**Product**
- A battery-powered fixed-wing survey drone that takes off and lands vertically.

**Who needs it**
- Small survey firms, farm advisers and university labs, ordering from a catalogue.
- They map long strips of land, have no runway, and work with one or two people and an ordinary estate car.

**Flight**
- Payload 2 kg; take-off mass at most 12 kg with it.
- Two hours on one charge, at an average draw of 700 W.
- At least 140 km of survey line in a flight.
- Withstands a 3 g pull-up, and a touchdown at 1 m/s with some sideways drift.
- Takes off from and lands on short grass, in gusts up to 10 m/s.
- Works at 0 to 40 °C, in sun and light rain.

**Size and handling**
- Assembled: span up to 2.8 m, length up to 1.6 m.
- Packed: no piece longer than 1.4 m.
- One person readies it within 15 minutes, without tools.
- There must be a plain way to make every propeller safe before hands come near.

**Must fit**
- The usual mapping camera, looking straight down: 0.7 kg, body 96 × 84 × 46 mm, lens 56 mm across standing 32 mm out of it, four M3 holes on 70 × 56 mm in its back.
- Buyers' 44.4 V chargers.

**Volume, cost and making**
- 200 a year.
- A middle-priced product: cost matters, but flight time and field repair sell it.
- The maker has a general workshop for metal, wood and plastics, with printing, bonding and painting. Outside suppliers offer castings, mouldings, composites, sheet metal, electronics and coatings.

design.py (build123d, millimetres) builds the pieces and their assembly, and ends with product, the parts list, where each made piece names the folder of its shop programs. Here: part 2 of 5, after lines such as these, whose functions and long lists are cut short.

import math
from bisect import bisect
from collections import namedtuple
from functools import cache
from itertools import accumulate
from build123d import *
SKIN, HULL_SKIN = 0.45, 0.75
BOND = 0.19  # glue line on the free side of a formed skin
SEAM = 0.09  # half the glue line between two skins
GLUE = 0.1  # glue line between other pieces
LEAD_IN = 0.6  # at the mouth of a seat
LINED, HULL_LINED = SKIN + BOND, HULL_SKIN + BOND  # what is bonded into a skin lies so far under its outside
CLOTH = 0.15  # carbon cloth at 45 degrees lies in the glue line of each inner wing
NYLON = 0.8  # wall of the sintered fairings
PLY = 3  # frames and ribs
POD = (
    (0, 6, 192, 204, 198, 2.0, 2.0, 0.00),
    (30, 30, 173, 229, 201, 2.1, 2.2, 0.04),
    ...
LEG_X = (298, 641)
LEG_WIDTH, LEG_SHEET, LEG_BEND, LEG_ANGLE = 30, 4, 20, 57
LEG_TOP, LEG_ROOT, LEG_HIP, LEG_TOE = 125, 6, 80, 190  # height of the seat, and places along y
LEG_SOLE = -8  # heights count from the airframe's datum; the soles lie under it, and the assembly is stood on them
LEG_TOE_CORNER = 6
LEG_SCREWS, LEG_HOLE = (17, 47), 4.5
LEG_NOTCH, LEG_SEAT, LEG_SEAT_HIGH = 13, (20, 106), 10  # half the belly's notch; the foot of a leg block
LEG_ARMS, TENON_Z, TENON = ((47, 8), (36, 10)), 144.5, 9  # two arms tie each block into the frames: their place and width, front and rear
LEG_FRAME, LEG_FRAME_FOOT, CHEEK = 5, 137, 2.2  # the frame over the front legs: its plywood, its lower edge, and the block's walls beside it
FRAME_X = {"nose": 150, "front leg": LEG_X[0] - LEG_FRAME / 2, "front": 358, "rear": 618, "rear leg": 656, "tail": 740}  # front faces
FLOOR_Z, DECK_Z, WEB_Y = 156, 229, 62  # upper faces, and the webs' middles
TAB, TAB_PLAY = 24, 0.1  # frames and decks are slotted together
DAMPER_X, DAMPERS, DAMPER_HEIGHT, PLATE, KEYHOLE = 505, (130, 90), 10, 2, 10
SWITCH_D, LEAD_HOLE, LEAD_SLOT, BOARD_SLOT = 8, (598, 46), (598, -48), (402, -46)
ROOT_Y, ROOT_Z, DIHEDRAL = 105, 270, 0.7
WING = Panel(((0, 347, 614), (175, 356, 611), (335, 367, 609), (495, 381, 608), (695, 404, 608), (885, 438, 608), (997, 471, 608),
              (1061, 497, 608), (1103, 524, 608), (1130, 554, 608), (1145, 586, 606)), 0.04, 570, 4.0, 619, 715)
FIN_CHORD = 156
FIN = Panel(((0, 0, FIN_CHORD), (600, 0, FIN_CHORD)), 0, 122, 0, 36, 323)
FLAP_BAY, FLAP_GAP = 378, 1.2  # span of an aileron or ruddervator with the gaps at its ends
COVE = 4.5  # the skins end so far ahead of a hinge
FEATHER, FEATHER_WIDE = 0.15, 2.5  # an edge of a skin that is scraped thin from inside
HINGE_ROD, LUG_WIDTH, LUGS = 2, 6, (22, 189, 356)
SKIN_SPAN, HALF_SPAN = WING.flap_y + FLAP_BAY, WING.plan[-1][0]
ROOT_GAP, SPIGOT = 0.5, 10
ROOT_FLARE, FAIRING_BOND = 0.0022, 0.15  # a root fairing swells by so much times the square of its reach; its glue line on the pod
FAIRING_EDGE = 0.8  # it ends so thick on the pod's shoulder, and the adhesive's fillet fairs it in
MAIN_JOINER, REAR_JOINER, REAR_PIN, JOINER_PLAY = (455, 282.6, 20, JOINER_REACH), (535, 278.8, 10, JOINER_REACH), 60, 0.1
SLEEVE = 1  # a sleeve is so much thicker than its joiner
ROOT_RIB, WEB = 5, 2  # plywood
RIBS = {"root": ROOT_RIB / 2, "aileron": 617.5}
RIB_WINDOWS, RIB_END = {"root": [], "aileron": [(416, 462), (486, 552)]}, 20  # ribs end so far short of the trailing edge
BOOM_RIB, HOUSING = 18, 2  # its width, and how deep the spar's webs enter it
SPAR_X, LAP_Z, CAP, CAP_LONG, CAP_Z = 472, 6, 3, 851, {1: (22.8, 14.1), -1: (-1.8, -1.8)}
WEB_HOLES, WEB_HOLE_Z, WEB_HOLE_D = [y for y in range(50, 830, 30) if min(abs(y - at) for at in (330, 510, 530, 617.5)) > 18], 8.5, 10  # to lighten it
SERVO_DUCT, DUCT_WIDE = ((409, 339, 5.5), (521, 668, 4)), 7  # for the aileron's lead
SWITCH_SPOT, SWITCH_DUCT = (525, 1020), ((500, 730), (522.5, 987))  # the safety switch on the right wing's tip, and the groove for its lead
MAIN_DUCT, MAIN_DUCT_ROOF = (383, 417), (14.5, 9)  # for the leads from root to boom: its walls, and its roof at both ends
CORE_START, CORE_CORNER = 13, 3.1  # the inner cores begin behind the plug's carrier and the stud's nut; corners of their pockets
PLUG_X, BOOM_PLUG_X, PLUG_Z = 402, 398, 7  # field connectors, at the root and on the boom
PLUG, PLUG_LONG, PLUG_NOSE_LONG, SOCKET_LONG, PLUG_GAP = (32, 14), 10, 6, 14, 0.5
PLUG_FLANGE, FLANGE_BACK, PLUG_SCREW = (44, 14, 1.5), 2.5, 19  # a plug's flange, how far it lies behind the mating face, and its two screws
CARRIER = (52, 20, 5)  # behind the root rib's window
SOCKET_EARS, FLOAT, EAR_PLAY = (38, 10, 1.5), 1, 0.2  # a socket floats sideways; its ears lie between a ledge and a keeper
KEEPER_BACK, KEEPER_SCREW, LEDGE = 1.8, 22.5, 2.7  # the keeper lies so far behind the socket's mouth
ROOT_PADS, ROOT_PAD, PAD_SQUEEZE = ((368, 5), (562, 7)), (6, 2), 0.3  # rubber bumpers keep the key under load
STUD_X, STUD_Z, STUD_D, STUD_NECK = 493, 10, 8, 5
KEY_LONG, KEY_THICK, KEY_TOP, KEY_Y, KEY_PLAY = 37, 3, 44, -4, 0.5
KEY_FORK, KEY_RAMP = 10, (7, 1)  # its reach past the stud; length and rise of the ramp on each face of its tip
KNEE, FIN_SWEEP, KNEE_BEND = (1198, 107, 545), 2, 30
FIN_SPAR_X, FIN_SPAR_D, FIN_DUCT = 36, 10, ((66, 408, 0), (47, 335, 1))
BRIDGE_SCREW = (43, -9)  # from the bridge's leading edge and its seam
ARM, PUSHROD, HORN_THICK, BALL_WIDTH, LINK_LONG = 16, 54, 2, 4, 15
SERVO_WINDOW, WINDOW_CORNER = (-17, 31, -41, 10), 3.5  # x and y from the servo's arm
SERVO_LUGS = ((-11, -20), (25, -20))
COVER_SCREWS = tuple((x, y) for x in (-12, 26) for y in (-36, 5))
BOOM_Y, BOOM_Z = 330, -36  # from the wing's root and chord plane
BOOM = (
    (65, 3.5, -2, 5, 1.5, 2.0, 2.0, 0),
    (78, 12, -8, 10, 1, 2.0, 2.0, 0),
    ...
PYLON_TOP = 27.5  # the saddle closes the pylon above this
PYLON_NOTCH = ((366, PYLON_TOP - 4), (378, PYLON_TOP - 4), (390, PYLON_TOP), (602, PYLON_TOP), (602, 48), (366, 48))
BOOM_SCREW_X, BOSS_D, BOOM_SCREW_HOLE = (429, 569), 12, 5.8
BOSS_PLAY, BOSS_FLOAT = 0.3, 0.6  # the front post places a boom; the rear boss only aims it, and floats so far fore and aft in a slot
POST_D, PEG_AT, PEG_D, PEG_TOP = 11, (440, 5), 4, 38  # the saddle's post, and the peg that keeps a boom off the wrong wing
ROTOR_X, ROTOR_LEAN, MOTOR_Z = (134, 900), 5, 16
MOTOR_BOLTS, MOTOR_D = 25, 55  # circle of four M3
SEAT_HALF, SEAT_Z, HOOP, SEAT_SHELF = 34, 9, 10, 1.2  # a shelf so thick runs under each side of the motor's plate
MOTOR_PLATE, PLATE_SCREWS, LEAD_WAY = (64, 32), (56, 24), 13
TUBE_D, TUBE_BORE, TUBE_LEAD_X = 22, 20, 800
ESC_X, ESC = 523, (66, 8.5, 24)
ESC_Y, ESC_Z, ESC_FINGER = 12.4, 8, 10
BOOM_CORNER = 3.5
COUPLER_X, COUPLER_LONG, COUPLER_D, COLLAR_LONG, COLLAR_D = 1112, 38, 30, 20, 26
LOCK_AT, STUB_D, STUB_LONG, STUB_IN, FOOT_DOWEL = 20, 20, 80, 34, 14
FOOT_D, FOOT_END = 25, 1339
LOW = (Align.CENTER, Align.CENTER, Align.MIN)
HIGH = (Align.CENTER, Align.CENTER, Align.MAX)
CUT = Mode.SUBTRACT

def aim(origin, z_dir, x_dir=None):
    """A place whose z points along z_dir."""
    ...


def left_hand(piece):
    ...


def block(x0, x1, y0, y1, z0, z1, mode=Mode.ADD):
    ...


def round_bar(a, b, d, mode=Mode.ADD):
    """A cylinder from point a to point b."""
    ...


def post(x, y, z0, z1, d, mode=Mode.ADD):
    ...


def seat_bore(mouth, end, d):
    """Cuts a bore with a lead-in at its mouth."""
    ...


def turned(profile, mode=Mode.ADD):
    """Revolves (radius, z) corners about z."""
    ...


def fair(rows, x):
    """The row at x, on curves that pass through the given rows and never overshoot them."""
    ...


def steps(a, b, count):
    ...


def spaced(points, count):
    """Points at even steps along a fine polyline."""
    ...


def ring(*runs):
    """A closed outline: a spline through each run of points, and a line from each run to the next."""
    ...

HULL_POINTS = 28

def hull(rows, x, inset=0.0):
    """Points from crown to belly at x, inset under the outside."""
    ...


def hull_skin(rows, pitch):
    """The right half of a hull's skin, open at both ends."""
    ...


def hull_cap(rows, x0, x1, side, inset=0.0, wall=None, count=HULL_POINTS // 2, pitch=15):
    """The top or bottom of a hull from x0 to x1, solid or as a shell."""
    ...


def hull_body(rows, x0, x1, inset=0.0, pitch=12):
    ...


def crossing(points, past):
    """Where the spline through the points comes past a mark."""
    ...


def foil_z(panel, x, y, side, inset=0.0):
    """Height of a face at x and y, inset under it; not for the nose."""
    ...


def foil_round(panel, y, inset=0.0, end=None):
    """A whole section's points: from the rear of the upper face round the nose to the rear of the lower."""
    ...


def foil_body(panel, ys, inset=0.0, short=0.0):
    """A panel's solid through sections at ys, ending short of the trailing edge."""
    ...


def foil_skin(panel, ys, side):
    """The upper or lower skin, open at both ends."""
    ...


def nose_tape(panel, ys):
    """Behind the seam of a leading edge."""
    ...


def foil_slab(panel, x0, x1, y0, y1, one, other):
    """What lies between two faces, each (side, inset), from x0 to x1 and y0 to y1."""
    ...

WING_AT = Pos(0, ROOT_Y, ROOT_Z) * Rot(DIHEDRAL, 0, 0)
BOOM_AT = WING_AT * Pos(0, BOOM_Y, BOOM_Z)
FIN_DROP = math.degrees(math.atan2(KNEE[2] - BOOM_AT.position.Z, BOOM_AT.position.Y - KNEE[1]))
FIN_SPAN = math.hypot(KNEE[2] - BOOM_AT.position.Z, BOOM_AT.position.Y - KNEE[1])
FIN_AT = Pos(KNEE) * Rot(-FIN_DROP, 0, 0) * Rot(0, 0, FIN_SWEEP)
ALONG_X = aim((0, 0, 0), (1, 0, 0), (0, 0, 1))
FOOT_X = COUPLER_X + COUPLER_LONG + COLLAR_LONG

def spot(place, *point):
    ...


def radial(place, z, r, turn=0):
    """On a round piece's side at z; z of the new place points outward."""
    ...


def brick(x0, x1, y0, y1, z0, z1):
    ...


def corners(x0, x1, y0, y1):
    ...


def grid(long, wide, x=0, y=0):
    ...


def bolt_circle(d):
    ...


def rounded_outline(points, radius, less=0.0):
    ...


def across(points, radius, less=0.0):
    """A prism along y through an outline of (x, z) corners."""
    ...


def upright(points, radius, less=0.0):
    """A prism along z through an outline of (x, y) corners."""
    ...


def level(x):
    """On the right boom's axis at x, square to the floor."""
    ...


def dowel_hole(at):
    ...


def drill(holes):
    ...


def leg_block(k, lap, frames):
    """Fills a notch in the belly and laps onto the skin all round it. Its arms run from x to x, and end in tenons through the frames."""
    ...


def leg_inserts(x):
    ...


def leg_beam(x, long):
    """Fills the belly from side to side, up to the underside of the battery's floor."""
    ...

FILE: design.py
def make_rear_leg_block():
    """A pocketed beam runs from side to side over the legs; a thin wall stands against each of its two frames, and is bonded to it."""
    x, x0, x1, top = LEG_X[1], FRAME_X["rear"] + PLY, FRAME_X["rear leg"], FLOOR_Z - PLY
    (arm_y, arm_wide), half = LEG_ARMS[1], LEG_SEAT[0] / 2
    with BuildPart() as part:
        leg_block(1, (x0, x1 + PLY), ["rear", "rear leg"])
        leg_beam(x, LEG_SEAT[0])
        block(x0, x1, -arm_y, arm_y, top - 12, top)
        inner = arm_y - arm_wide / 2
        for y0, y1 in ((-inner, -23), (-11, 11), (23, inner)):
            block(x - half + CHEEK, x + half - CHEEK, y0, y1, LEG_TOP + 7, top + 1, CUT)
        for a, b in ((x0 + 1.5, x - half), (x + half, x1 - 1.5)):
            for way in (1, -1):
                block(a, b, way, way * inner, top - 13, top + 1, CUT)
        leg_inserts(x)
    return part.part


LEG_KNEE = LEG_HIP + (LEG_TOP - LEG_SHEET - LEG_SOLE) / math.tan(math.radians(LEG_ANGLE))


def make_leg():
    high, low = LEG_TOP - LEG_SHEET / 2, LEG_SOLE + LEG_SHEET / 2
    with BuildPart() as leg:
        with BuildSketch(Plane.YZ) as side:
            with BuildLine():
                FilletPolyline((LEG_ROOT, high), (LEG_HIP, high), (LEG_KNEE, low), (LEG_TOE, low), radius=LEG_BEND + LEG_SHEET / 2)
            trace(line_width=LEG_SHEET)
        extrude(side.sketch, amount=LEG_WIDTH / 2, both=True)
        fillet(leg.edges().filter_by(Axis.Z).group_by(Axis.Y)[-1], LEG_TOE_CORNER)
        for y in LEG_SCREWS:
            post(0, y, high - 5, high + 5, LEG_HOLE, CUT)
    return leg.part


# ---------------------------------------------------------------- wing root
def joiner_line(joiner, y0, y1):
    """Two points of a joiner's axis in the wing's own frame."""
    return [spot(WING_AT.inverse(), joiner[0], ROOT_Y + y, joiner[1]) for y in (y0, y1)]


def root_flare(inset, y0, y1, short):
    """The root's section, swelling toward the pod."""
    sections = []
    for y in steps(y0, y1, 6):
        swell = ROOT_FLARE * y * y
        sections.append(ring([Vector(p.X, y, p.Z) for p in foil_round(WING, 0, inset - swell, WING.plan[0][2] - short)]))
    return Solid.make_loft(sections)


def fairing_edge(x):
    """In the wing's frame: the point at x where the pod's shoulder lies FAIRING_EDGE under the root fairing's upper face."""
    shoulder = [spot(WING_AT.inverse(), *p) for p in hull(POD, x, -FAIRING_BOND)[:HULL_POINTS // 2]]
    return crossing(shoulder, lambda p: p.Y > -50 and p.Z < foil_z(WING, x, 0, 1, -ROOT_FLARE * p.Y ** 2) - FAIRING_EDGE)


SOCKET_WAY = (PLUG[0] + 2 * FLOAT, PLUG[1] + 2 * FLOAT)
KEEPER_SEAT = KEEPER_BACK + PLATE  # depths from a socket's mouth
EAR_SEAT = KEEPER_SEAT + EAR_PLAY + SOCKET_EARS[2]
LEDGE_BACK = EAR_SEAT + LEDGE


def keeper_outline(more=0.0):
    half = [(KEEPER_SCREW + 3, 3.5), (SOCKET_WAY[0] / 2 + 2.5, SOCKET_WAY[1] / 2 + 2)]
    half += [(-x, y) for x, y in half[::-1]]
    return rounded_outline([*half, *[(-x, -y) for x, y in half]], 3, -more)


def socket_pocket(mouth):
    """Room for a socket whose mouth lies at the place: the keeper's seat, the ledge that its ears bear on, and the way for its body."""
    extrude(mouth * Pos(0, 0, 10) * keeper_outline(0.3), amount=10 + KEEPER_SEAT, dir=spot(mouth, 0, 0, -1) - mouth.position, mode=CUT)
    with Locations(mouth):
        Box(SOCKET_EARS[0] + 2 * FLOAT, SOCKET_EARS[1] + 2 * FLOAT, EAR_SEAT, align=HIGH, mode=CUT)
        Box(*SOCKET_WAY, SOCKET_LONG + 2, align=HIGH, mode=CUT)
        with Locations((KEEPER_SCREW, 0), (-KEEPER_SCREW, 0)):
            Cylinder(0.85, LEDGE_BACK + 1, align=HIGH, mode=CUT)


def make_socket_keeper():
    """Screwed down over a socket's ears, it takes the pull of unplugging."""
    with BuildPart() as keeper:
        with BuildSketch() as flat:
            add(keeper_outline())
            RectangleRounded(*SOCKET_WAY, 1, mode=CUT)
            with Locations((KEEPER_SCREW, 0), (-KEEPER_SCREW, 0)):
                Circle(1.2, mode=CUT)
        extrude(flat.sketch, amount=-PLATE)
    return keeper.part


ROOT_SOCKET = aim((PLUG_X, -PLUG_GAP, PLUG_Z), (0, 1, 0), (1, 0, 0))
PAD_FLOOR = PAD_SQUEEZE - ROOT_PAD[1]


@cache
def make_right_root_fairing():
    """Blends the wing into the pod, and holds the joiners' sleeves, the socket and the locking key."""
    with BuildPart() as fairing:
        add(root_flare(0, -50, -ROOT_GAP, 0))
        webs = [brick(x - 0.6, x + 0.6, -60, 0, -20, 40) for x in (MAIN_JOINER[0], STUD_X + 12, REAR_JOINER[0])]
        pads = [brick(STUD_X - 21, STUD_X + 21, -8.5, 0, -20, 40), brick(PLUG_X - KEEPER_SCREW - 4.5, PLUG_X + KEEPER_SCREW + 4.5, -PLUG_GAP - LEDGE_BACK, 0, -20, 40),
                *[brick(x - 5, x + 5, -3.5, 0, -20, 40) for x, _ in ROOT_PADS]]
        add(root_flare(1.6, -52, -2, 24).cut(*webs, *pads), mode=CUT)
        for joiner in (MAIN_JOINER, REAR_JOINER):
            round_bar(*joiner_line(joiner, -40, -1.5), joiner[2] + SLEEVE + 3.6)
        add(WING_AT.inverse() * hull_cap(POD, 330, 630, 1, -FAIRING_BOND, count=18), mode=CUT)
        edge = [(p.X, p.Y) for p in map(fairing_edge, steps(WING.plan[0][1] + 15, WING.plan[0][2], 18))]
        with BuildSketch(Plane.XY.offset(-20)) as feather:
            with BuildLine():
                Spline(*edge)
                Polyline(edge[-1], (630, edge[-1][1]), (630, -60), (340, -60), (340, edge[0][1] - 5), edge[0])
            make_face()
        extrude(feather.sketch, amount=60, dir=(0, 0, 1), mode=CUT)
        for joiner in (MAIN_JOINER, REAR_JOINER):
            round_bar(*joiner_line(joiner, -60, 1), joiner[2] + SLEEVE + 2 * GLUE, CUT)
        socket_pocket(ROOT_SOCKET)
        for x, z in ROOT_PADS:
            round_bar((x, PAD_FLOOR, z), (x, 0, z), ROOT_PAD[0] + 1.5, CUT)
        round_bar((STUD_X, -12, STUD_Z), (STUD_X, 0, STUD_Z), STUD_D + 0.5, CUT)
        with Locations((STUD_X, KEY_Y - KEY_PLAY / 2, STUD_Z - KEY_FORK)):
            Box(KEY_LONG + KEY_PLAY, KEY_THICK + KEY_PLAY, 50, align=LOW, mode=CUT)
    return fairing.part


def make_left_root_fairing():
    return left_hand(make_right_root_fairing())


def make_key_blank():
    half, top = KEY_LONG / 2, KEY_TOP - STUD_Z
    with BuildPart() as key:
        with BuildSketch(Plane.XZ) as flat:
            Polygon((-half, -KEY_FORK), (half, -KEY_FORK), (half, top), (-half + 6, top), (-half, top - 13), align=None)
            fillet(flat.vertices().group_by(Axis.Y)[-1], 3)
            with Locations(*[(x, top - 7) for x in (-8.5, 1.5, 11.5)]):
                Circle(2.6, mode=CUT)
            Circle(STUD_NECK / 2 + 0.1, mode=CUT)  # the fork
            Polygon((-2.1, 0), (-2.1, -3), (-3, -KEY_FORK), (3, -KEY_FORK), (2.1, -3), (2.1, 0), align=None, mode=CUT)
            with Locations((0, 7)):
                SlotOverall(14, 2, rotation=90, mode=CUT)
            with Locations((-6, 0), (6, 0)):
                SlotOverall(28, 2, rotation=90, mode=CUT)
        extrude(flat.sketch, amount=KEY_THICK / 2, both=True)
    return key.part


def make_wing_key():
    """Pushed down its slot, its ramps draw the wing home by the stud's head, and two fingers snap round the neck. Origin on the stud."""
    long, rise = KEY_RAMP
    with BuildPart() as key:
        add(make_key_blank())
        with BuildSketch(Plane.YZ) as ramps:
            Polygon((KEY_THICK / 2 - rise, -KEY_FORK), (KEY_THICK / 2, -KEY_FORK), (KEY_THICK / 2, long - KEY_FORK), align=None)
            mirror(about=Plane.YZ)
        extrude(ramps.sketch, amount=KEY_LONG, both=True, mode=CUT)
    return key.part


NECK_FROM, NECK_TO = -KEY_Y - KEY_THICK / 2 - KEY_PLAY, -KEY_Y + KEY_THICK / 2
STUD_PROFILE = ((0, -12), (1.6, -12), (2, -11.6), (2, 0), (STUD_D / 2, 0), (STUD_D / 2, NECK_FROM), (STUD_NECK / 2, NECK_FROM), (STUD_NECK / 2, NECK_TO),
                (STUD_D / 2, NECK_TO), (STUD_D / 2, NECK_TO + 2), (3, NECK_TO + 3), (0, NECK_TO + 3))
STUD_THREAD = (4, 8)  # diameter and length


def make_wing_stud():
    """M4 behind its shoulder."""
    with BuildPart() as stud:
        turned(STUD_PROFILE)
    return stud.part


# ---------------------------------------------------------------- wing
def servo_x(panel):
    return panel.hinge_x - PUSHROD


def servo_window(panel, more=0):
    x0, x1, y0, y1 = SERVO_WINDOW
    return servo_x(panel) + x0 - more, servo_x(panel) + x1 + more, panel.servo_y + y0 - more, panel.servo_y + y1 + more


CUTTER_CORNER = 2.1
AILERON_OPENING = corners(WING.hinge_x - COVE, 622, WING.flap_y, SKIN_SPAN + 8)
BOOM_PLUG_OPENING = grid(PLUG_FLANGE[0] + 1.5, PLUG[1] + 3, BOOM_PLUG_X, BOOM_Y)
WING_VENTS = ((366, 190), (425, 671))


def wing_openings(side):
    """Routed openings as (corners, corner radius)."""
    return [(AILERON_OPENING, CUTTER_CORNER)] + [(corners(*servo_window(WING)), WINDOW_CORNER), (BOOM_PLUG_OPENING, WINDOW_CORNER)] * (side < 0)


def wing_holes(side):
    """Drilled holes as (x, y, diameter): for the boom's screws, two vents in the upper skin, and the saddle's peg in the lower."""
    small = [(x, y, 3) for x, y in WING_VENTS] if side > 0 else [(PEG_AT[0], BOOM_Y + PEG_AT[1], PEG_D + 1)]
    return [(x, BOOM_Y, BOSS_D + 0.5) for x in BOOM_SCREW_X] + small


@cache
def wing_skin(side):
    with BuildPart() as skin:
        add(foil_skin(WING, steps(0, SKIN_SPAN, 30), side))
        for points, radius in wing_openings(side):
            add(upright(points, radius), mode=CUT)
        for x, y, d in wing_holes(side):
            post(x, y, -40, 40, d, CUT)
    return skin.part


@cache
def make_right_upper_skin():
    """Its edge is feathered where it wipes the aileron's nose, and round the boom rib's bosses for a fillet of glue."""
    lip, over_run = WING.hinge_x - COVE, FEATHER_WIDE / 3
    depth = lambda back: FEATHER + (SKIN - FEATHER) * back / FEATHER_WIDE

    def wedge(y):
        face = [(lip - back, y, foil_z(WING, lip - back, y, 1, depth(back))) for back in (-over_run, FEATHER_WIDE + over_run)]
        return Wire.make_polygon([*face, *[(x, y, z - 2) for x, _, z in face[::-1]]])

    with BuildPart() as skin:
        add(wing_skin(1))
        add(Solid.make_loft([wedge(y) for y in steps(WING.flap_y + 2 * CUTTER_CORNER, SKIN_SPAN + 1, 12)]), mode=CUT)
        for x, y, d in wing_holes(1)[:len(BOOM_SCREW_X)]:
            ahead, behind = (Vector(x + dx, y, foil_z(WING, x + dx, y, 1)) for dx in (-d / 2, d / 2))
            with Locations(aim((ahead + behind) / 2, (behind - ahead).cross(Vector(0, -1, 0))) * Pos(0, 0, depth(-over_run))):
                Cone(d / 2 - over_run, d / 2 + 2 * FEATHER_WIDE, depth(2 * FEATHER_WIDE) - depth(-over_run), align=LOW, mode=CUT)
    return skin.part


def make_right_lower_skin():
    return wing_skin(-1)


def make_left_upper_skin():
    return left_hand(make_right_upper_skin())


def make_left_lower_skin():
    return left_hand(wing_skin(-1))


CAP_X = SPAR_X + WEB / 2 + GLUE + CAP / 2


def cap_at(y, side):
    """The middle of the upper or lower cap."""
    root, end = CAP_Z[side]
    return Vector(CAP_X, y, root + (end - root) * y / CAP_LONG)


def cap_notch(y, side):
    """(x, z) corners of the notch that a cap is laid into."""
    return corners(CAP_X - CAP / 2 - GLUE, CAP_X + CAP / 2 + GLUE, *sorted((cap_at(y, side).Z - side * (CAP / 2 + GLUE), 40 * side)))


def rib_thick(name):
    return ROOT_RIB if name == "root" else PLY


def web_holes(y0, y1):
    """Into a sketch along the span: the lightening holes, and the slot that the aileron's lead crosses."""
    a, b = map(Vector, SERVO_DUCT)
    cross = a + (b - a) * ((SPAR_X - a.X) / (b.X - a.X))
    with Locations(*[(y, WEB_HOLE_Z) for y in WEB_HOLES if y0 < y < y1]):
        Circle(WEB_HOLE_D / 2, mode=CUT)
    if y0 < cross.Y < y1:
        with Locations((round(cross.Y), round(cross.Z, 1))):
            SlotOverall(32, DUCT_WIDE + 1, mode=CUT)


def spar_web(y0, y1):
    """Reaches from skin to skin; its x runs along the span."""
    face = lambda y, side: side * min(side * foil_z(WING, SPAR_X + dx, y, side, LINED) for dx in (-WEB / 2, WEB / 2))
    edge = lambda side: [(y, face(y, side)) for y in steps(y0, y1, 10)]
    with BuildPart() as web:
        with BuildSketch(Plane.XZ) as flat:
            add(Face(ring(edge(-1), edge(1)[::-1])))
            for name, y in RIBS.items():
                if y0 < y < y1:
                    with Locations((y, LAP_Z)):
                        Rectangle(rib_thick(name) + 2 * TAB_PLAY, 40, align=(Align.CENTER, Align.MIN), mode=CUT)
            web_holes(y0, y1)
        extrude(flat.sketch, amount=WEB / 2, both=True)
    return web.part


def make_inner_spar_web():
    return spar_web(0, BOOM_Y - BOOM_RIB / 2 + HOUSING - GLUE)


def make_outer_spar_web():
    return spar_web(BOOM_Y + BOOM_RIB / 2 - HOUSING + GLUE, CAP_LONG + 0.5)


def rib_window(y, x0, x1):
    edge = lambda x, side: (x, foil_z(WING, x, y, side, LINED + 3.5))
    return rounded_outline([edge(x0, -1), edge(x1, -1), edge(x1, 1), edge(x0, 1)], 2)


FLANGE_WAY = (PLUG_FLANGE[0] + 0.4, PLUG_FLANGE[1] + 0.4)
FLANGE_SEAT = FLANGE_BACK + PLUG_FLANGE[2]  # from a plug's mating face


def plug_seat():
    """At the place of a plug's mating face: cuts the way for its body, and the holes for its two screws."""
    Box(PLUG[0] + 0.4, FLANGE_WAY[1], PLUG_LONG + 0.2, align=LOW, mode=CUT)
    with Locations((PLUG_SCREW, 0), (-PLUG_SCREW, 0)):
        Cylinder(0.85, PLUG_LONG + 0.2, align=LOW, mode=CUT)


def make_plug_carrier():
    """Bonded behind the root rib, with two pads in its window. The plug is screwed to it from outside, once the leads are drawn in."""
    with BuildPart() as carrier:
        with BuildSketch(Plane.XY.offset(FLANGE_SEAT)) as pads:
            RectangleRounded(*PLUG_FLANGE[:2], 2)
        extrude(pads.sketch, amount=ROOT_RIB - FLANGE_SEAT)
        with BuildSketch(Plane.XY.offset(ROOT_RIB)) as plate:
            RectangleRounded(*CARRIER[:2], 5)
        extrude(plate.sketch, amount=CARRIER[2])
        plug_seat()
    return carrier.part


def rib(name):
    y, thick = RIBS[name], rib_thick(name)
    end = fair(WING.plan, y)[1] - RIB_END
    with BuildPart() as part:
        with BuildSketch(Plane.XZ) as flat:
            add(Face(ring([(p.X, p.Z) for p in foil_round(WING, y + thick / 2, LINED, end)])))
            for window in RIB_WINDOWS[name]:
                add(rib_window(y, *window), mode=CUT)
            for joiner, d in ((MAIN_JOINER, MAIN_JOINER[2] + SLEEVE), (REAR_JOINER, REAR_JOINER[2])):
                if y < joiner[3]:
                    centre = joiner_line(joiner, y, y)[0]
                    with Locations((centre.X, centre.Z)):
                        Circle(d / 2 + GLUE, mode=CUT)
            with Locations((SPAR_X, LAP_Z)):
                Rectangle(WEB + 2 * TAB_PLAY, 40, align=(Align.CENTER, Align.MAX), mode=CUT)
            for side in (1, -1):
                Polygon(*cap_notch(y, side), align=None, mode=CUT)
            if name == "root":
                with Locations((STUD_X, STUD_Z)):
                    Circle(2.1, mode=CUT)
                with Locations((PLUG_X, PLUG_Z)):
                    RectangleRounded(*FLANGE_WAY, 2, mode=CUT)
        extrude(flat.sketch, amount=thick / 2, both=True)
    return part.part


def make_root_rib():
    return rib("root")


def make_aileron_rib():
    return rib("aileron")


# ---------------------------------------------------------------- cores
# They are routed from rigid extruded polystyrene and bonded to the frame before the skins go on, which they bear all over.
# A core runs from y0 to y1. front: None at the nose; rear: its x at both ends. Its pockets are open to the lower skin.
Core = namedtuple("Core", "panel y0 y1 front rear pockets")
Pocket = namedtuple("Pocket", "name outline roof")  # roof: its height at both ends of the core, or None if the pocket goes through
CORE_DENSITY = 32  # kg/m3
SERVO_ROOF = 5.8  # over the hinge line
WEB_FACE, CAP_BACK = SPAR_X - WEB / 2 - GLUE, CAP_X + CAP / 2 + GLUE
INNER_BAY, MIDDLE_BAY = (CORE_START, BOOM_Y - BOOM_RIB / 2 - GLUE), (BOOM_Y + BOOM_RIB / 2 + GLUE, RIBS["aileron"] - PLY / 2 - GLUE)


def groove(name, a, b, wide, roof):
    """Along the line from a to b, and on past both."""
    a, b = Vector(*a[:2]), Vector(*b[:2])
    way = (b - a).normalized()
    side = Vector(way.Y, -way.X) * wide / 2
    return Pocket(name, [tuple(p)[:2] for p in (a - way * 6 - side, a - way * 6 + side, b + way * 6 + side, b + way * 6 - side)], roof)


def servo_bay(panel):
    """Clears the servo's frame, with room on two sides for its lead."""
    x0, x1, y0, y1 = servo_window(panel, 5.3)
    return x0 - 2, x1, y0 - 13, y1


def servo_pocket(panel):
    return Pocket("servo's pocket", corners(*servo_bay(panel)), (panel.hinge_z + SERVO_ROOF,) * 2)


def lead_groove(y0, y1):
    """The length from y0 to y1 of the groove for the aileron's lead."""
    a, b = map(Vector, SERVO_DUCT)
    ends = [tuple(a + (b - a) * ((y - a.Y) / (b.Y - a.Y))) for y in (y0, y1)]
    return groove("groove for the servo's lead", *ends, DUCT_WIDE, servo_pocket(WING).roof)


def trailing(bay):
    return [round(fair(WING.plan, y)[1] - RIB_END - 1, 1) for y in bay]

def wing_cores():
    x, _, d, _ = REAR_JOINER
    duct = Pocket("duct for the leads", corners(*MAIN_DUCT, INNER_BAY[0] - 6, INNER_BAY[1] + 6), MAIN_DUCT_ROOF)
    joiner = groove("groove for the rear joiner", *[(x, y) for y in INNER_BAY], d + 2 * GLUE, [p.Z + d / 2 + GLUE for p in joiner_line(REAR_JOINER, *INNER_BAY)])
    spar = groove("slot for the spar", *[(WEB_FACE + CORE_CORNER + GLUE, y) for y in (WING.flap_y, CAP_LONG - 3)], 2 * (CORE_CORNER + GLUE), None)
    switch = groove("groove for the switch's lead", *SWITCH_DUCT, DUCT_WIDE, (8, 7))  # in both wings, though only the right one has the switch
    return {"inner": Core(WING, *INNER_BAY, None, [MAIN_JOINER[0] - (MAIN_JOINER[2] + SLEEVE) / 2 - GLUE] * 2, [duct]),
            "inner rear": Core(WING, *INNER_BAY, CAP_BACK, trailing(INNER_BAY), [joiner]),
            "middle": Core(WING, *MIDDLE_BAY, None, [WEB_FACE] * 2, [lead_groove(MIDDLE_BAY[0], 535)]),
            "middle rear": Core(WING, *MIDDLE_BAY, CAP_BACK, trailing(MIDDLE_BAY), [lead_groove(520, MIDDLE_BAY[1])]),
            "outer": Core(WING, WING.flap_y + GLUE, SKIN_SPAN - SPIGOT, None, [WING.hinge_x - 13] * 2, [servo_pocket(WING), lead_groove(WING.flap_y, SERVO_DUCT[1][1]), spar, switch])}


def fin_core():
    y0, y1, servo = FIN.flap_y + SPIGOT, FIN.flap_y + FLAP_BAY - SPIGOT, servo_pocket(FIN)
    _, x1, front, back = servo_bay(FIN)
    spar = groove("groove for the spar", (FIN_SPAR_X, y0), (FIN_SPAR_X, y1), FIN_SPAR_D + 2 * GLUE, (FIN_SPAR_D / 2 + GLUE,) * 2)
    window = Pocket("window where the pocket's roof would be too thin", corners(x1 - 22, x1, front, back), None)
    return Core(FIN, y0, y1, None, [FIN.hinge_x - 13] * 2, [spar, servo, window, groove("groove for the servo's lead", *FIN_DUCT, DUCT_WIDE, (3, 3))])


CORES = {**wing_cores(), "fin": fin_core()}


def core_plan(core):
    """Its (x, y) corners; at the nose they stand clear of it."""
    front = core.front or fair(core.panel.plan, core.y0)[0] - 5
    return (front, core.y0), (core.rear[0], core.y0), (core.rear[1], core.y1), (front, core.y1)


def roof_z(core, pocket, y):
    first, last = pocket.roof or (40, 40)
    return first + (last - first) * (y - core.y0) / (core.y1 - core.y0)


@cache
def foam_core(name):
    core = CORES[name]
    with BuildPart() as part:
        add(foil_body(core.panel, steps(core.y0 - 10, core.y1 + 10, 20), LINED, RIB_END - 2))
        with BuildSketch() as plan:
            Polygon(*core_plan(core), align=None)
        extrude(plan.sketch, amount=40, both=True, mode=Mode.INTERSECT)
        for pocket in core.pockets:
            with BuildPart(mode=CUT):
                add(upright(pocket.outline, CORE_CORNER))
                rise = roof_z(core, pocket, 1) - roof_z(core, pocket, 0)
                split(bisect_by=Plane((0, 0, roof_z(core, pocket, 0)), z_dir=(0, -rise, 1)), keep=Keep.BOTTOM)
    return part.part


def make_right_inner_core():
    return foam_core("inner")


def make_left_inner_core():
    return left_hand(foam_core("inner"))


def make_right_inner_rear_core():
    return foam_core("inner rear")


def make_left_inner_rear_core():
    return left_hand(foam_core("inner rear"))


def make_right_middle_core():
    return foam_core("middle")


def make_left_middle_core():
    return left_hand(foam_core("middle"))


def make_right_middle_rear_core():
    return foam_core("middle rear")


def make_left_middle_rear_core():
    return left_hand(foam_core("middle rear"))


def make_right_outer_core():
    return foam_core("outer")


def make_left_outer_core():
    return left_hand(foam_core("outer"))


def make_right_fin_core():
    return foam_core("fin")


def make_left_fin_core():
    return left_hand(foam_core("fin"))


# ---------------------------------------------------------------- wing: laminate, boom rib and tip
WRAP_END = BOOM_Y + BOOM_RIB / 2


@cache
def make_right_torque_wrap():
    """Carbon cloth, wound at 45 degrees round ribs and cores from the root over the boom rib, and cured under vacuum before the skins
    go on. This closed tube of 2300 N m/rad carries the rotors' and the tail's pitching moment into the pod."""
    inset = SKIN + (BOND - CLOTH) / 2
    with BuildPart() as wrap:
        add(foil_body(WING, steps(0, WRAP_END, 10), inset, RIB_END - 0.2 - CLOTH))
        add(foil_body(WING, steps(-1, WRAP_END + 1, 10), inset + CLOTH, RIB_END - 0.2), mode=CUT)
        for side in (1, -1):
            for x, y, d in wing_holes(side):
                if y < WRAP_END:
                    post(x, y, 2 * (side > 0), 40 * side, d, CUT)
        add(upright(BOOM_PLUG_OPENING, WINDOW_CORNER) & brick(300, 650, 0, 400, -20, 0), mode=CUT)
    return wrap.part


def make_left_torque_wrap():
    return left_hand(make_right_torque_wrap())


@cache
def make_right_nose_tape():
    return nose_tape(WING, steps(WRAP_END + 1, SKIN_SPAN, 20))


def make_left_nose_tape():
    return left_hand(make_right_nose_tape())


BOSS_FOOT = BOOM_Z + PYLON_TOP  # the boom rib's rear boss stands on the saddle at this height


def boss_top(x):
    return round(foil_z(WING, x, BOOM_Y, 1) + 1.2)


POST_TOP = BOSS_FOOT + boss_top(BOOM_SCREW_X[0]) - boss_top(BOOM_SCREW_X[1])  # the saddle's post rises so far that both screws are alike


@cache
def make_right_boom_rib():
    """Takes the boom's two screws into the joiners, the spar and the torque wrap; an I-beam behind the spar."""
    y0, y1 = BOOM_Y - BOOM_RIB / 2, BOOM_Y + BOOM_RIB / 2
    with BuildPart() as part:
        add(foil_body(WING, steps(y0, y1, 2), LINED, 22))
        rear, window = REAR_JOINER[0], (BOOM_PLUG_X - PLUG[0] / 2 + 0.5, BOOM_PLUG_X + PLUG[0] / 2 - 0.5, y0 - 1, y1 + 1)
        for pocket in (window, *[(*along, *side) for along in ((481, rear - 7), (rear + 7, 561)) for side in ((y0 - 1, BOOM_Y - 0.8), (BOOM_Y + 0.8, y1 + 1))]):
            add(foil_slab(WING, *pocket, (1, LINED + 1.6), (-1, LINED + 1.8)), mode=CUT)
        for x, foot in zip(BOOM_SCREW_X, (POST_TOP, BOSS_FOOT)):
            post(x, BOOM_Y, foot, boss_top(x), BOSS_D)
        chamfer(part.faces().sort_by(Axis.Z)[0].outer_wire().edges(), LEAD_IN)
        with BuildSketch() as screw_holes:
            with Locations((BOOM_SCREW_X[0], BOOM_Y)):
                Circle(BOOM_SCREW_HOLE / 2)
            with Locations((BOOM_SCREW_X[1], BOOM_Y)):
                SlotCenterToCenter(BOSS_FLOAT, BOOM_SCREW_HOLE)
        extrude(screw_holes.sketch, amount=40, both=True, mode=CUT)
        post(BOOM_SCREW_X[0], BOOM_Y, -20, POST_TOP, POST_D + BOSS_PLAY, CUT)
        post(PEG_AT[0], BOOM_Y + PEG_AT[1], -20, BOOM_Z + PEG_TOP + 1, PEG_D + 0.6, CUT)
        seat_bore(*joiner_line(MAIN_JOINER, y0 - 0.3, MAIN_JOINER[3] + 2 * GLUE), MAIN_JOINER[2] + SLEEVE + 2 * GLUE)  # blind: it keeps the joiner in
        round_bar(*joiner_line(REAR_JOINER, y0 - 0.3, REAR_JOINER[3] + 2 * GLUE), REAR_JOINER[2] + 2 * GLUE, CUT)
        with Locations((SPAR_X, y0), (SPAR_X, y1)):
            Box(WEB + 2 * TAB_PLAY, 2 * HOUSING, 80, mode=CUT)
        with BuildSketch(Plane.XZ.offset(-BOOM_Y)) as notches:
            for side in (1, -1):
                Polygon(*cap_notch(y1, side), align=None)
        extrude(notches.sketch, amount=BOOM_RIB, both=True, mode=CUT)
        with Locations((BOOM_PLUG_X, BOOM_Y, BOOM_Z + SOCKET_Z + PLUG_GAP)):
            plug_seat()
            Box(*FLANGE_WAY, 2 * FLANGE_SEAT, mode=CUT)
    return part.part


def make_left_boom_rib():
    return left_hand(make_right_boom_rib())


@cache
def wing_tip():
    # a piece of its own, bonded into the skins
    start = SKIN_SPAN + GLUE
    stations = lambda y0, y1, count: [p[0] for p in spaced([(y, fair(WING.plan, y)[0]) for y in steps(y0, y1, 200)], count)]
    plug = Solid.make_loft([ring(foil_round(WING, y, LINED, WING.hinge_x - 13.5)) for y in steps(start - SPIGOT, start + 1, 2)])
    with BuildPart() as tip:
        add(foil_body(WING, stations(start, HALF_SPAN, 14)))
        add(plug & brick(477, WING.hinge_x, start - SPIGOT - 1, start + 2, -20, 40))
        add(foil_body(WING, stations(start + 1.5, HALF_SPAN - 42, 8), NYLON, 9), mode=CUT)
        add(foil_slab(WING, 482, WING.hinge_x - 15, start - SPIGOT - 1, start + 3, (1, LINED + 1), (-1, LINED + 1)), mode=CUT)
    return tip.part


def switch_at():
    """The safety switch's seat on the tip's upper face, in the wing's frame; its x points inboard."""
    x, y = SWITCH_SPOT
    z = lambda dx, dy: foil_z(WING, x + dx, y + dy, 1)
    out = Vector(z(-4, 0) - z(4, 0), z(0, -4) - z(0, 4), 8)
    return aim((x, y, z(0, 0)), out, Vector(1, 0, 0).cross(out))


def make_right_wing_tip():
    """It carries the safety switch, well outside the lift propellers."""
    with BuildPart() as tip:
        add(wing_tip())
        with Locations(switch_at()):
            Cylinder(SWITCH_D / 2 + GLUE, 4, mode=CUT)
    return tip.part


def make_left_wing_tip():
    return left_hand(wing_tip())


# ---------------------------------------------------------------- ailerons, ruddervators and their linkages
def flap_body(panel, y0, y1, inset):
    """A control surface with a round nose about its hinge."""
    sections = []
    for y in steps(y0, y1, 6):
        tail = fair(panel.plan, y)[1] - 8 * bool(inset)
        upper, lower = ([Vector(x, y, foil_z(panel, x, y, side, inset)) for x in steps(panel.hinge_x, tail, 4)] for side in (1, -1))
        nose = (upper[0] + lower[0]) / 2 - Vector((upper[0].Z - lower[0].Z) / 2, 0, 0)
        sections.append(Wire([Edge.make_spline(upper), Edge.make_line(upper[-1], lower[-1]), Edge.make_spline(lower[::-1]),
                              Edge.make_three_point_arc(lower[0], nose, upper[0])]))
    return Solid.make_loft(sections)


@cache
def flap(panel):
    x, z = panel.hinge_x, panel.hinge_z
    y0, y1 = panel.flap_y + FLAP_GAP + 1, panel.flap_y + FLAP_BAY - FLAP_GAP
    lugs = [panel.flap_y + y for y in LUGS]
    solid = [brick(x - 9, x + 5.2, y - 8, y + 8, z - 9, z + 9) for y in lugs] + [brick(x + 3, x + 19, panel.servo_y - 2.5, panel.servo_y + 2.5, z - 9, z + 9)]
    with BuildPart() as part:
        add(flap_body(panel, y0, y1, 0))
        add(flap_body(panel, y0 - 1, y1 + 1, NYLON).cut(*solid), mode=CUT)
        for y in lugs:
            block(x - 9, x + 3.8, y - LUG_WIDTH / 2 - 0.3, y + LUG_WIDTH / 2 + 0.3, z - 9, z + 9, CUT)
        round_bar((x, y0, z), (x, y1, z), HINGE_ROD + 2 * GLUE, CUT)
        with Locations(*[aim((x, y + 8.1, z), (0, -1, 0)) for y in lugs]):
            Cone(3.4, HINGE_ROD / 2, 3.2, align=LOW, mode=CUT)  # funnels for the rod
        block(x + 5 - GLUE, x + 17 + GLUE, panel.servo_y - HORN_THICK / 2 - GLUE, panel.servo_y + HORN_THICK / 2 + GLUE, z - 9, z + 1, CUT)
    return part.part


@cache
def hinge_spar(panel):
    """Closes the skins ahead of a control surface and carries its three hinge lugs."""
    x, z, y0, y1 = panel.hinge_x, panel.hinge_z, panel.flap_y + 0.3, panel.flap_y + FLAP_BAY - 0.3
    with BuildPart() as spar:
        add(foil_slab(panel, x - 12.9, x - 7.2, y0, y1, (1, LINED), (-1, LINED)))
        add(foil_slab(panel, x - 14, x - 9.2, y0 - 1, y1 + 1, (1, LINED + 1.4), (-1, LINED + 1.4)), mode=CUT)
        for y in (panel.flap_y + y for y in LUGS):
            block(x - 8, x, y - LUG_WIDTH / 2, y + LUG_WIDTH / 2, z - 2.6, z + 2.6)
            round_bar((x, y - LUG_WIDTH / 2, z), (x, y + LUG_WIDTH / 2, z), 6)
        for y in (panel.flap_y + y for y in LUGS):
            seat_bore((x, y + LUG_WIDTH / 2, z), (x, y - LUG_WIDTH, z), HINGE_ROD + 0.3)
    return spar.part


def cover_screw(panel, dx, dy):
    x, y = servo_x(panel) + dx, panel.servo_y + dy
    return x, y, round(foil_z(panel, x, y, -1) - 0.6, 2)


@cache
def servo_cover(panel):
    x, y = servo_x(panel), panel.servo_y
    with BuildPart() as cover:
        add(foil_slab(panel, *servo_window(panel, 1), (-1, LINED), (-1, LINED - NYLON)))
        add(upright(corners(*servo_window(panel)), WINDOW_CORNER, 0.4), mode=Mode.INTERSECT)
        block(x - 9, x + 9, y - 1.8, y + 1.8, -20, 10, CUT)
        for cx, cy, z in (cover_screw(panel, *s) for s in COVER_SCREWS):
            post(cx, cy, z, z + 0.8, 5)
            post(cx, cy, z - 1, z + 4, 2.4, CUT)
    return cover.part


@cache
def servo_frame(panel):
    """Bonded round the window; the servo and its cover are screwed to it."""
    x, y, z = servo_x(panel), panel.servo_y, panel.hinge_z
    with BuildPart() as part:
        add(foil_slab(panel, *servo_window(panel, 4), (-1, LINED + 1.5), (-1, LINED)))
        for lx, ly in SERVO_LUGS:
            block(x + lx - 4.5, x + lx + 4.5, y + ly - 7, y + ly + 7, foil_z(panel, x + lx, y + ly, -1, LINED + 0.75), z + 5.6)
            block(x + lx - 3.3, x + lx + 3.3, y + ly - 4.3, y + ly + 4.3, -20, z + 1, CUT)
            post(x + lx, y + ly, z, z + 7, 1.7, CUT)
        for cx, cy, seat in (cover_screw(panel, *s) for s in COVER_SCREWS):
            post(cx, cy, seat + 2.1, seat + 7.5, 5)
            post(cx, cy, seat, seat + 8, 1.7, CUT)
        block(x - 8.3, x + 22.3, y - 37, y + 3, -20, 20, CUT)
    return part.part


def make_right_aileron():
    return flap(WING)


def make_right_aileron_spar():
    return hinge_spar(WING)


def make_right_aileron_servo_cover():
    return servo_cover(WING)


def make_right_aileron_servo_frame():
    return servo_frame(WING)


def make_right_ruddervator():
    return flap(FIN)


def make_right_ruddervator_spar():
    return hinge_spar(FIN)


def make_right_ruddervator_servo_cover():
    return servo_cover(FIN)


def make_right_ruddervator_servo_frame():
    return servo_frame(FIN)


def make_left_aileron():
    return left_hand(flap(WING))


def make_left_aileron_spar():
    return left_hand(hinge_spar(WING))


def make_left_aileron_servo_cover():
    return left_hand(servo_cover(WING))


def make_left_aileron_servo_frame():
    return left_hand(servo_frame(WING))


def make_left_ruddervator():
    return left_hand(flap(FIN))


def make_left_ruddervator_spar():
    return left_hand(hinge_spar(FIN))


def make_left_ruddervator_servo_cover():
    return left_hand(servo_cover(FIN))


def make_left_ruddervator_servo_frame():
    return left_hand(servo_frame(FIN))


def make_horn():
    """Origin on the hinge; its root is bonded into the surface's slot."""
    with BuildPart() as horn:
        with BuildSketch(Plane.XZ) as flat:
            Polygon((5, 1), (5, -6.5), (-2.6, -ARM + 2.3), (2.4, -ARM - 2.5), (17, -6), (17, 1), align=None)
            with Locations((0, -ARM)):
                Circle(3.6)
                Circle(1.05, mode=CUT)
        extrude(flat.sketch, amount=HORN_THICK / 2, both=True)
    return horn.part


# ---------------------------------------------------------------- tail
FIN_MIDDLE = FIN.flap_y + FLAP_BAY / 2


@cache
def fin_skin(side):
    with BuildPart() as skin:
        add(foil_skin(FIN, steps(FIN.flap_y, FIN.flap_y + FLAP_BAY, 4), side))
        block(FIN.hinge_x - COVE, FIN_CHORD + 5, 0, 500, -20, 20, CUT)
        if side < 0:
            add(upright(corners(*servo_window(FIN)), WINDOW_CORNER), mode=CUT)
    return skin.part


def make_outer_fin_skin():
    """The same on both sides."""
    return fin_skin(1)


def make_right_inner_fin_skin():
    return fin_skin(-1)


def make_left_inner_fin_skin():
    return left_hand(fin_skin(-1))


def make_fin_tape():
    return nose_tape(FIN, (FIN.flap_y, FIN.flap_y + FLAP_BAY))


def fin_spigot(y, way):
    """Enters the skins' open end from y, with a seat for the spar, and holes for the lead and the powder."""
    y0, y1 = sorted((y - way, y + way * SPIGOT))
    add(foil_body(FIN, (y0, y1), LINED, FIN_CHORD - FIN.hinge_x + 13.5))
    for x0, x1 in ((10, FIN_SPAR_X - 8), (FIN_SPAR_X + 8, FIN.hinge_x - 15.5)):
        add(foil_slab(FIN, x0, x1, y0 - 2.5, y1 + 2.5, (1, LINED + 1), (-1, LINED + 1)), mode=CUT)


FIN_SPAR_Y = (FIN.flap_y - 20, FIN.flap_y + FLAP_BAY + 20)


@cache
def make_right_tail_foot():
    """Joins the fin to its coupler; in the fin's frame."""
    start = FIN.flap_y + FLAP_BAY + GLUE
    axis = FIN_AT.inverse() * BOOM_AT * Pos(FOOT_X, 0, 0) * ALONG_X
    r, long = FOOT_D / 2, FOOT_END - FOOT_X
    with BuildPart() as pod:
        with BuildSketch(Plane.XZ) as half:
            Polygon((0, 0), (r, 0), (r, long - 40), (r - 3, long), (0, long), align=None)
            fillet(half.vertices().filter_by(lambda v: v.X > 1 and v.Y > long - 1), 7)
            fillet(half.vertices().filter_by(lambda v: abs(v.Y - long + 40) < 0.01), 200)
        revolve(half.sketch, Axis.Z)
    with BuildPart() as bore:
        seat = STUB_D / 2 + GLUE
        deep = STUB_LONG - STUB_IN + 1
        turned([(0, -1), (seat + 1 + LEAD_IN, -1), (seat, LEAD_IN), (seat, deep), (r - 1, deep + 3), (r - 1, long - 42), (r - 4.2, long - 5), (0, long - 5)])
    with BuildPart() as foot:
        add(foil_body(FIN, (start, FIN_SPAN - 3), 0, 0))
        add(axis * pod.part)
        add(foil_body(FIN, (start + 1.2, FIN_SPAN - 12), NYLON, 7).cut(brick(FIN_SPAR_X - 7, FIN_SPAR_X + 7, 0, 500, -20, 20)), mode=CUT)
        fin_spigot(start, -1)
        add(axis * bore.part, mode=CUT)
        seat_bore((FIN_SPAR_X, start - SPIGOT, 0), (FIN_SPAR_X, FIN_SPAR_Y[1], 0), FIN_SPAR_D + 2 * GLUE)
        dowel_hole(FIN_AT.inverse() * level(FOOT_X + FOOT_DOWEL))
        block(58, 92, FIN_SPAN - 16, FIN_SPAN - 4, -4, 4, CUT)  # the servo's lead
    return foot.part


def make_left_tail_foot():
    return left_hand(make_right_tail_foot())


def bridge_loft(inset, short, margin):
    """From the top of the fin's skins round the knee to the middle; origin at the knee."""
    drop = math.radians(FIN_DROP)
    tangent, arc = KNEE_BEND * math.tan(drop / 2), KNEE_BEND * drop
    sections = []
    for s in steps(tangent - KNEE[1] + SEAM + margin, arc + FIN.flap_y - GLUE - tangent - margin, 22):
        share = min(max(s / arc, 0), 1)
        turn, beyond = drop * share, max(s - arc, 0)
        origin = Vector(0, min(s, 0) - tangent + KNEE_BEND * math.sin(turn), -KNEE_BEND * (1 - math.cos(turn)))
        place = Pos(origin) * Rot(-FIN_DROP * share, 0, 0) * Rot(0, 0, FIN_SWEEP * share) * Pos(0, beyond, 0)
        place = Pos(-tangent * share * math.sin(math.radians(FIN_SWEEP)), 0, 0) * place
        sections.append(ring([spot(place, p.X, 0, p.Z) for p in foil_round(FIN, 0, inset, FIN_CHORD - short)]))
    return Solid.make_loft(sections)


TONGUE = (28, 20, 9)  # joins the halves of the bridge
BRIDGE_SEAT = 10.5


def bridge_half(solid):
    """It is solid so far from the seam, and two webs run on from there."""
    fin, x, seam = Pos(KNEE).inverse() * FIN_AT, BRIDGE_SCREW[0], -KNEE[1]
    with BuildPart() as end:
        fin_spigot(FIN.flap_y - GLUE, 1)
    with BuildPart() as half:
        add(bridge_loft(0, 0, 0))
        webs = [brick(x + dx - 0.6, x + dx + 0.6, seam, seam + 36, -20, 20) for dx in (-13, 13)]
        add(bridge_loft(NYLON, 7, 1).cut(brick(x - 16.5, x + 16.5, seam - 1, seam + solid, -20, 20), *webs,
                                            fin * brick(FIN_SPAR_X - 7, FIN_SPAR_X + 7, FIN_SPAR_Y[0] - 2, 60, -20, 20)), mode=CUT)
        add(fin * end.part)
        for x0, x1 in ((12, FIN_SPAR_X - 9), (FIN_SPAR_X + 9, 80)):
            add(fin * brick(x0, x1, FIN.flap_y - 3, FIN.flap_y + 2, -3, 3), mode=CUT)
        seat_bore(spot(fin, FIN_SPAR_X, FIN.flap_y - GLUE + SPIGOT, 0), spot(fin, FIN_SPAR_X, FIN_SPAR_Y[0], 0), FIN_SPAR_D + 2 * GLUE)
    return half.part


def make_right_bridge():
    x, y, (long, reach, high) = BRIDGE_SCREW[0], BRIDGE_SCREW[1] - KNEE[1], TONGUE
    with BuildPart() as half:
        add(bridge_half(6))
        block(x - long / 2, x + long / 2, -KNEE[1] - reach, -KNEE[1] + 2, -high / 2, high / 2)
        chamfer(half.faces().sort_by(Axis.Y)[0].edges(), 1)
        post(x, y, -high, high, 4.2, CUT)
        seat_bore((x, y, high / 2), (x, y, high / 2 - 8), 5)
    return half.part


def make_left_bridge():
    x, y, (long, reach, high) = BRIDGE_SCREW[0], -BRIDGE_SCREW[1] - KNEE[1], TONGUE
    with BuildPart() as half:
        add(bridge_half(reach + 2.5))
        block(x - long / 2 - 0.3, x + long / 2 + 0.3, -KNEE[1] - 1, -KNEE[1] + reach + 1, -high / 2 - 0.2, high / 2, CUT)
        post(x, y, high, BRIDGE_SEAT, 8)
        post(x, y, 0, 20, 4.4, CUT)
    return left_hand(half.part)


# ---------------------------------------------------------------- booms
def boom_openings():
    """Routed openings as (x, z) corners: the motors' seats, the saddle, and a controller's heat sink, with room at its ends for a finger and the plugs."""
    seats = [corners(x - SEAT_HALF, x + SEAT_HALF, SEAT_Z, 24) for x in ROTOR_X]
    return seats + [PYLON_NOTCH, grid(ESC[0] + 2 * ESC_FINGER, ESC[2] + 1.6, ESC_X, ESC_Z)]


def boom_holes():
    """Drains under the motors."""
    return [((x, 12, -20), (0, 0, 1), 5, 10) for x in ROTOR_X]


# taped seams as (from, to, crown or belly)
BOOM_SEAMS = {"Boom keel": (80, 1030, -1), "Boom front": (174, 356, 1), "Boom middle": (608, 860, 1), "Boom rear": (940, 1030, 1)}


@cache
def make_starboard_boom_half():
    with BuildPart() as half:
        add(hull_skin(BOOM, 15))
        for opening in boom_openings():
            add(across(opening, BOOM_CORNER), mode=CUT)
        drill(boom_holes())
    return half.part


def make_port_boom_half():
    return left_hand(make_starboard_boom_half())


def motor_at(k):
    """The face under a lift motor, in the boom's frame; its x points the way of the leads."""
    return Pos(ROTOR_X[k], 0, MOTOR_Z) * Rot(-ROTOR_LEAN - DIHEDRAL, 0, 0) * Rot(0, 0, 180 * k)


TUBE_X = (ROTOR_X[0] - SEAT_HALF, COUPLER_X)
DOWEL_X = (ROTOR_X[0] - PLATE_SCREWS[0] / 2, BOOM_SCREW_X[0], ROTOR_X[1] + PLATE_SCREWS[0] / 2, COUPLER_X - 12)  # front seat, saddle, rear seat, coupler


def make_boom_tube():
    """One length from the front motor to the tail's coupler. Its dowel holes and the slot for the tail's lead lie on its neutral axis."""
    with BuildPart() as tube:
        round_bar((TUBE_X[0], 0, 0), (TUBE_X[1], 0, 0), TUBE_D)
        round_bar((TUBE_X[0], 0, 0), (TUBE_X[1], 0, 0), TUBE_BORE, CUT)
        for x in DOWEL_X:
            dowel_hole(Pos(x, 0, 0))
        with BuildSketch(Plane.XZ) as slot:
            with Locations((TUBE_LEAD_X, 0)):
                SlotOverall(14, 4.5)
        extrude(slot.sketch, amount=-TUBE_D, mode=CUT)
    return tube.part


@cache
def motor_seat(k):
    """Two hoops on the carbon tube carry the motor's plate and lean it outward; a land is bonded into the shells."""
    x, face, reach = ROTOR_X[k], motor_at(k), SEAT_HALF + 4
    hoops = [x + way * PLATE_SCREWS[0] / 2 for way in (1, -1)]
    with BuildPart() as seat:
        add(hull_cap(BOOM, x - SEAT_HALF - 2, x + SEAT_HALF + 2, 1, pitch=8))
        add(across(boom_openings()[k], BOOM_CORNER, GLUE), mode=Mode.INTERSECT)
        add(hull_cap(BOOM, x - reach, x + reach, 1, HULL_LINED, count=13, pitch=8))
        walls = [brick(at - HOOP / 2, at + HOOP / 2, -40, 40, -30, 30) for at in hoops]
        shelf = face * Pos(0, 0, -PLATE) * brick(-PLATE_SCREWS[0] / 2, PLATE_SCREWS[0] / 2, -40, 40, -SEAT_SHELF, 10)
        add(hull_body(BOOM, x - reach - 1, x + reach + 1, HULL_LINED + 1.1, 8).cut(*walls, shelf), mode=CUT)
        for at in hoops:
            round_bar((at - HOOP / 2, 0, 0), (at + HOOP / 2, 0, 0), TUBE_D + 2.8)
        with Locations(face * Pos(0, 0, -PLATE)):
            with Locations(*grid(*PLATE_SCREWS)):
                Cylinder(4, 7, align=HIGH)
            Box(MOTOR_PLATE[0] + 0.6, 70, 20, align=LOW, mode=CUT)
            Box(PLATE_SCREWS[0] - HOOP, 28, 10, mode=CUT)
            with Locations((PLATE_SCREWS[0] / 2, 0, -7)):
                Box(30, LEAD_WAY, 20, align=LOW, mode=CUT)  # the motor's plugs pass here
        seat_bore((x + reach, 0, 0), (x - reach - 1, 0, 0), TUBE_D + 2 * GLUE)
        for dx, dy in grid(*PLATE_SCREWS):
            seat_bore(spot(face, dx, dy, -PLATE), spot(face, dx, dy, -PLATE - 4), 4)
            round_bar(spot(face, dx, dy, -PLATE), spot(face, dx, dy, -PLATE - 5.5), 3.2, CUT)
        dowel_hole(BOOM_AT.inverse() * level(DOWEL_X[2 * k]))
    return seat.part


def make_motor_plate():
    """The motor is screwed to it on the bench. It bears on the seat's brass inserts, so that no screw clamps nylon."""
    with BuildPart() as plate:
        with BuildSketch() as flat:
            RectangleRounded(*MOTOR_PLATE, 4)
            Circle(6, mode=CUT)
            with Locations((MOTOR_PLATE[0] / 2, 0)):
                RectangleRounded(32, LEAD_WAY - 1, 2, mode=CUT)
            with Locations((-22, 0)):
                RectangleRounded(12, LEAD_WAY - 1, 3, mode=CUT)
            with Locations(*bolt_circle(MOTOR_BOLTS), *grid(*PLATE_SCREWS)):
                Circle(1.6, mode=CUT)
        extrude(flat.sketch, amount=-PLATE)
    return plate.part


def make_right_front_seat():
    return motor_seat(0)


def make_right_rear_seat():
    return motor_seat(1)


def make_left_front_seat():
    return left_hand(motor_seat(0))


def make_left_rear_seat():
    return left_hand(motor_seat(1))


SOCKET_Z = PYLON_TOP + 1  # the mating face of the boom's connector
INSERT_SEATS = tuple(zip(BOOM_SCREW_X, (POST_TOP - BOOM_Z, PYLON_TOP)))


@cache
def make_right_saddle():
    """Fits the wing's underside, takes the two hand screws, and holds the socket and both controllers."""
    wing = Pos(0, -BOOM_Y, -BOOM_Z) * foil_body(WING, steps(BOOM_Y - 25, BOOM_Y + 25, 2), -0.15)
    with BuildPart() as saddle:
        add(hull_cap(BOOM, 362, 622, 1, pitch=10))
        add(across(PYLON_NOTCH, BOOM_CORNER, GLUE), mode=Mode.INTERSECT)
        block(360, 625, -30, 30, -BOOM_Z - 1.4, 60, CUT)
        add(wing, mode=CUT)
        extrude(Pos(BOOM_PLUG_X, 0, SOCKET_Z - LEDGE_BACK) * keeper_outline(1.5), amount=LEDGE_BACK - 0.5, dir=(0, 0, 1))
        for x in BOOM_SCREW_X:
            round_bar((x - 9, 0, 0), (x + 9, 0, 0), TUBE_D + 3.4)
            block(x - 9, x + 9, -7, 7, 0, PYLON_TOP + 1)
        block(ESC_X - 30, BOOM_SCREW_X[1] - 8, -ESC_Y + GLUE, ESC_Y - GLUE, 0, PYLON_TOP + 1)
        block(446, BOOM_SCREW_X[1] - 11, -11.3, 11.3, -1, 40, CUT)
        for x, y, top, d in ((BOOM_SCREW_X[0], 0, POST_TOP - BOOM_Z, POST_D), (*PEG_AT, PEG_TOP, PEG_D)):
            post(x, y, PYLON_TOP + 0.5, top - 1, d)
            with Locations((x, y, top - 1)):
                Cone(d / 2, d / 2 - 1, 1, align=LOW)
        seat_bore((BOOM_SCREW_X[0] - 9, 0, 0), (600, 0, 0), TUBE_D + 2 * GLUE)
        socket_pocket(Pos(BOOM_PLUG_X, 0, SOCKET_Z))
        with BuildSketch(Plane.XY.offset(PYLON_TOP)) as boss_slot:
            with Locations((BOOM_SCREW_X[1], 0)):
                SlotCenterToCenter(2 * BOSS_FLOAT, BOSS_D + BOSS_PLAY)
        extrude(boss_slot.sketch, amount=BOSS_D, mode=CUT)
        for x, top in INSERT_SEATS:
            seat_bore((x, 0, top), (x, 0, top - 8), 6)
            post(x, 0, 8, top, 5.2, CUT)
        dowel_hole(BOOM_AT.inverse() * level(DOWEL_X[1]))
    return saddle.part


def make_left_saddle():
    return left_hand(make_right_saddle())


# ---------------------------------------------------------------- turned pieces, as (radius, z) corners
SOCKET_SPIGOT, SOCKET_BORE, NOSE_D, PLUG_NOSE, LEAD_BORE = 24, 17.5, 24, 26, 14
COUPLER_SOCKET = ((SOCKET_BORE / 2, -SOCKET_SPIGOT), (9.6, -SOCKET_SPIGOT), (9.95, -SOCKET_SPIGOT + 0.5), (9.95, 0), (12.5, 0), (COUPLER_D / 2, 4),
                  (COUPLER_D / 2, COUPLER_LONG - 3), (13.5, COUPLER_LONG), (NOSE_D / 2 + 0.5, COUPLER_LONG), (NOSE_D / 2, COUPLER_LONG - 0.5),
                  (NOSE_D / 2, 4), (SOCKET_BORE / 2, 4))
COUPLER_PLUG = ((LEAD_BORE / 2, -PLUG_NOSE), (NOSE_D / 2 - 1.03, -PLUG_NOSE), (NOSE_D / 2 - 0.03, -PLUG_NOSE + 1), (NOSE_D / 2 - 0.03, 0), (COLLAR_D / 2 - 0.2, 0), (COLLAR_D / 2, 0.2),
                (COLLAR_D / 2, COLLAR_LONG - 0.5), (12.5, COLLAR_LONG), (STUB_D / 2 + 0.55, COLLAR_LONG), (STUB_D / 2 + 0.05, COLLAR_LONG - 0.5),
                (STUB_D / 2 + 0.05, COLLAR_LONG - STUB_IN), (LEAD_BORE / 2, COLLAR_LONG - STUB_IN))
LOCK_HOLE, SET_SCREW_D, SET_SCREW_AT, SET_SCREW_TURN = 5, 3, 12, 50


def make_stub_tube():
    """From the coupler's shoulder. The collar's screw and the foot's dowel clock it."""
    with BuildPart() as tube:
        add(Pos(0, 0, COLLAR_LONG - STUB_IN) * make_tube(STUB_D, STUB_D - 2, STUB_LONG))
        round_bar((0, 0, SET_SCREW_AT), radial(Location(), SET_SCREW_AT, STUB_D, SET_SCREW_TURN).position, SET_SCREW_D + 0.05, CUT)
        dowel_hole(Pos(0, 0, COLLAR_LONG + FOOT_DOWEL) * Rot(0, 0, 90))
    return tube.part


def make_coupler_socket():
    """Its spigot is bonded and pinned in the boom's tube; the lock screw's hole points along x."""
    with BuildPart() as socket:
        turned(COUPLER_SOCKET)
        round_bar((0, 0, LOCK_AT), (20, 0, LOCK_AT), LOCK_HOLE, CUT)
        dowel_hole(Pos(0, 0, DOWEL_X[3] - COUPLER_X) * Rot(0, 0, 90))
    return socket.part
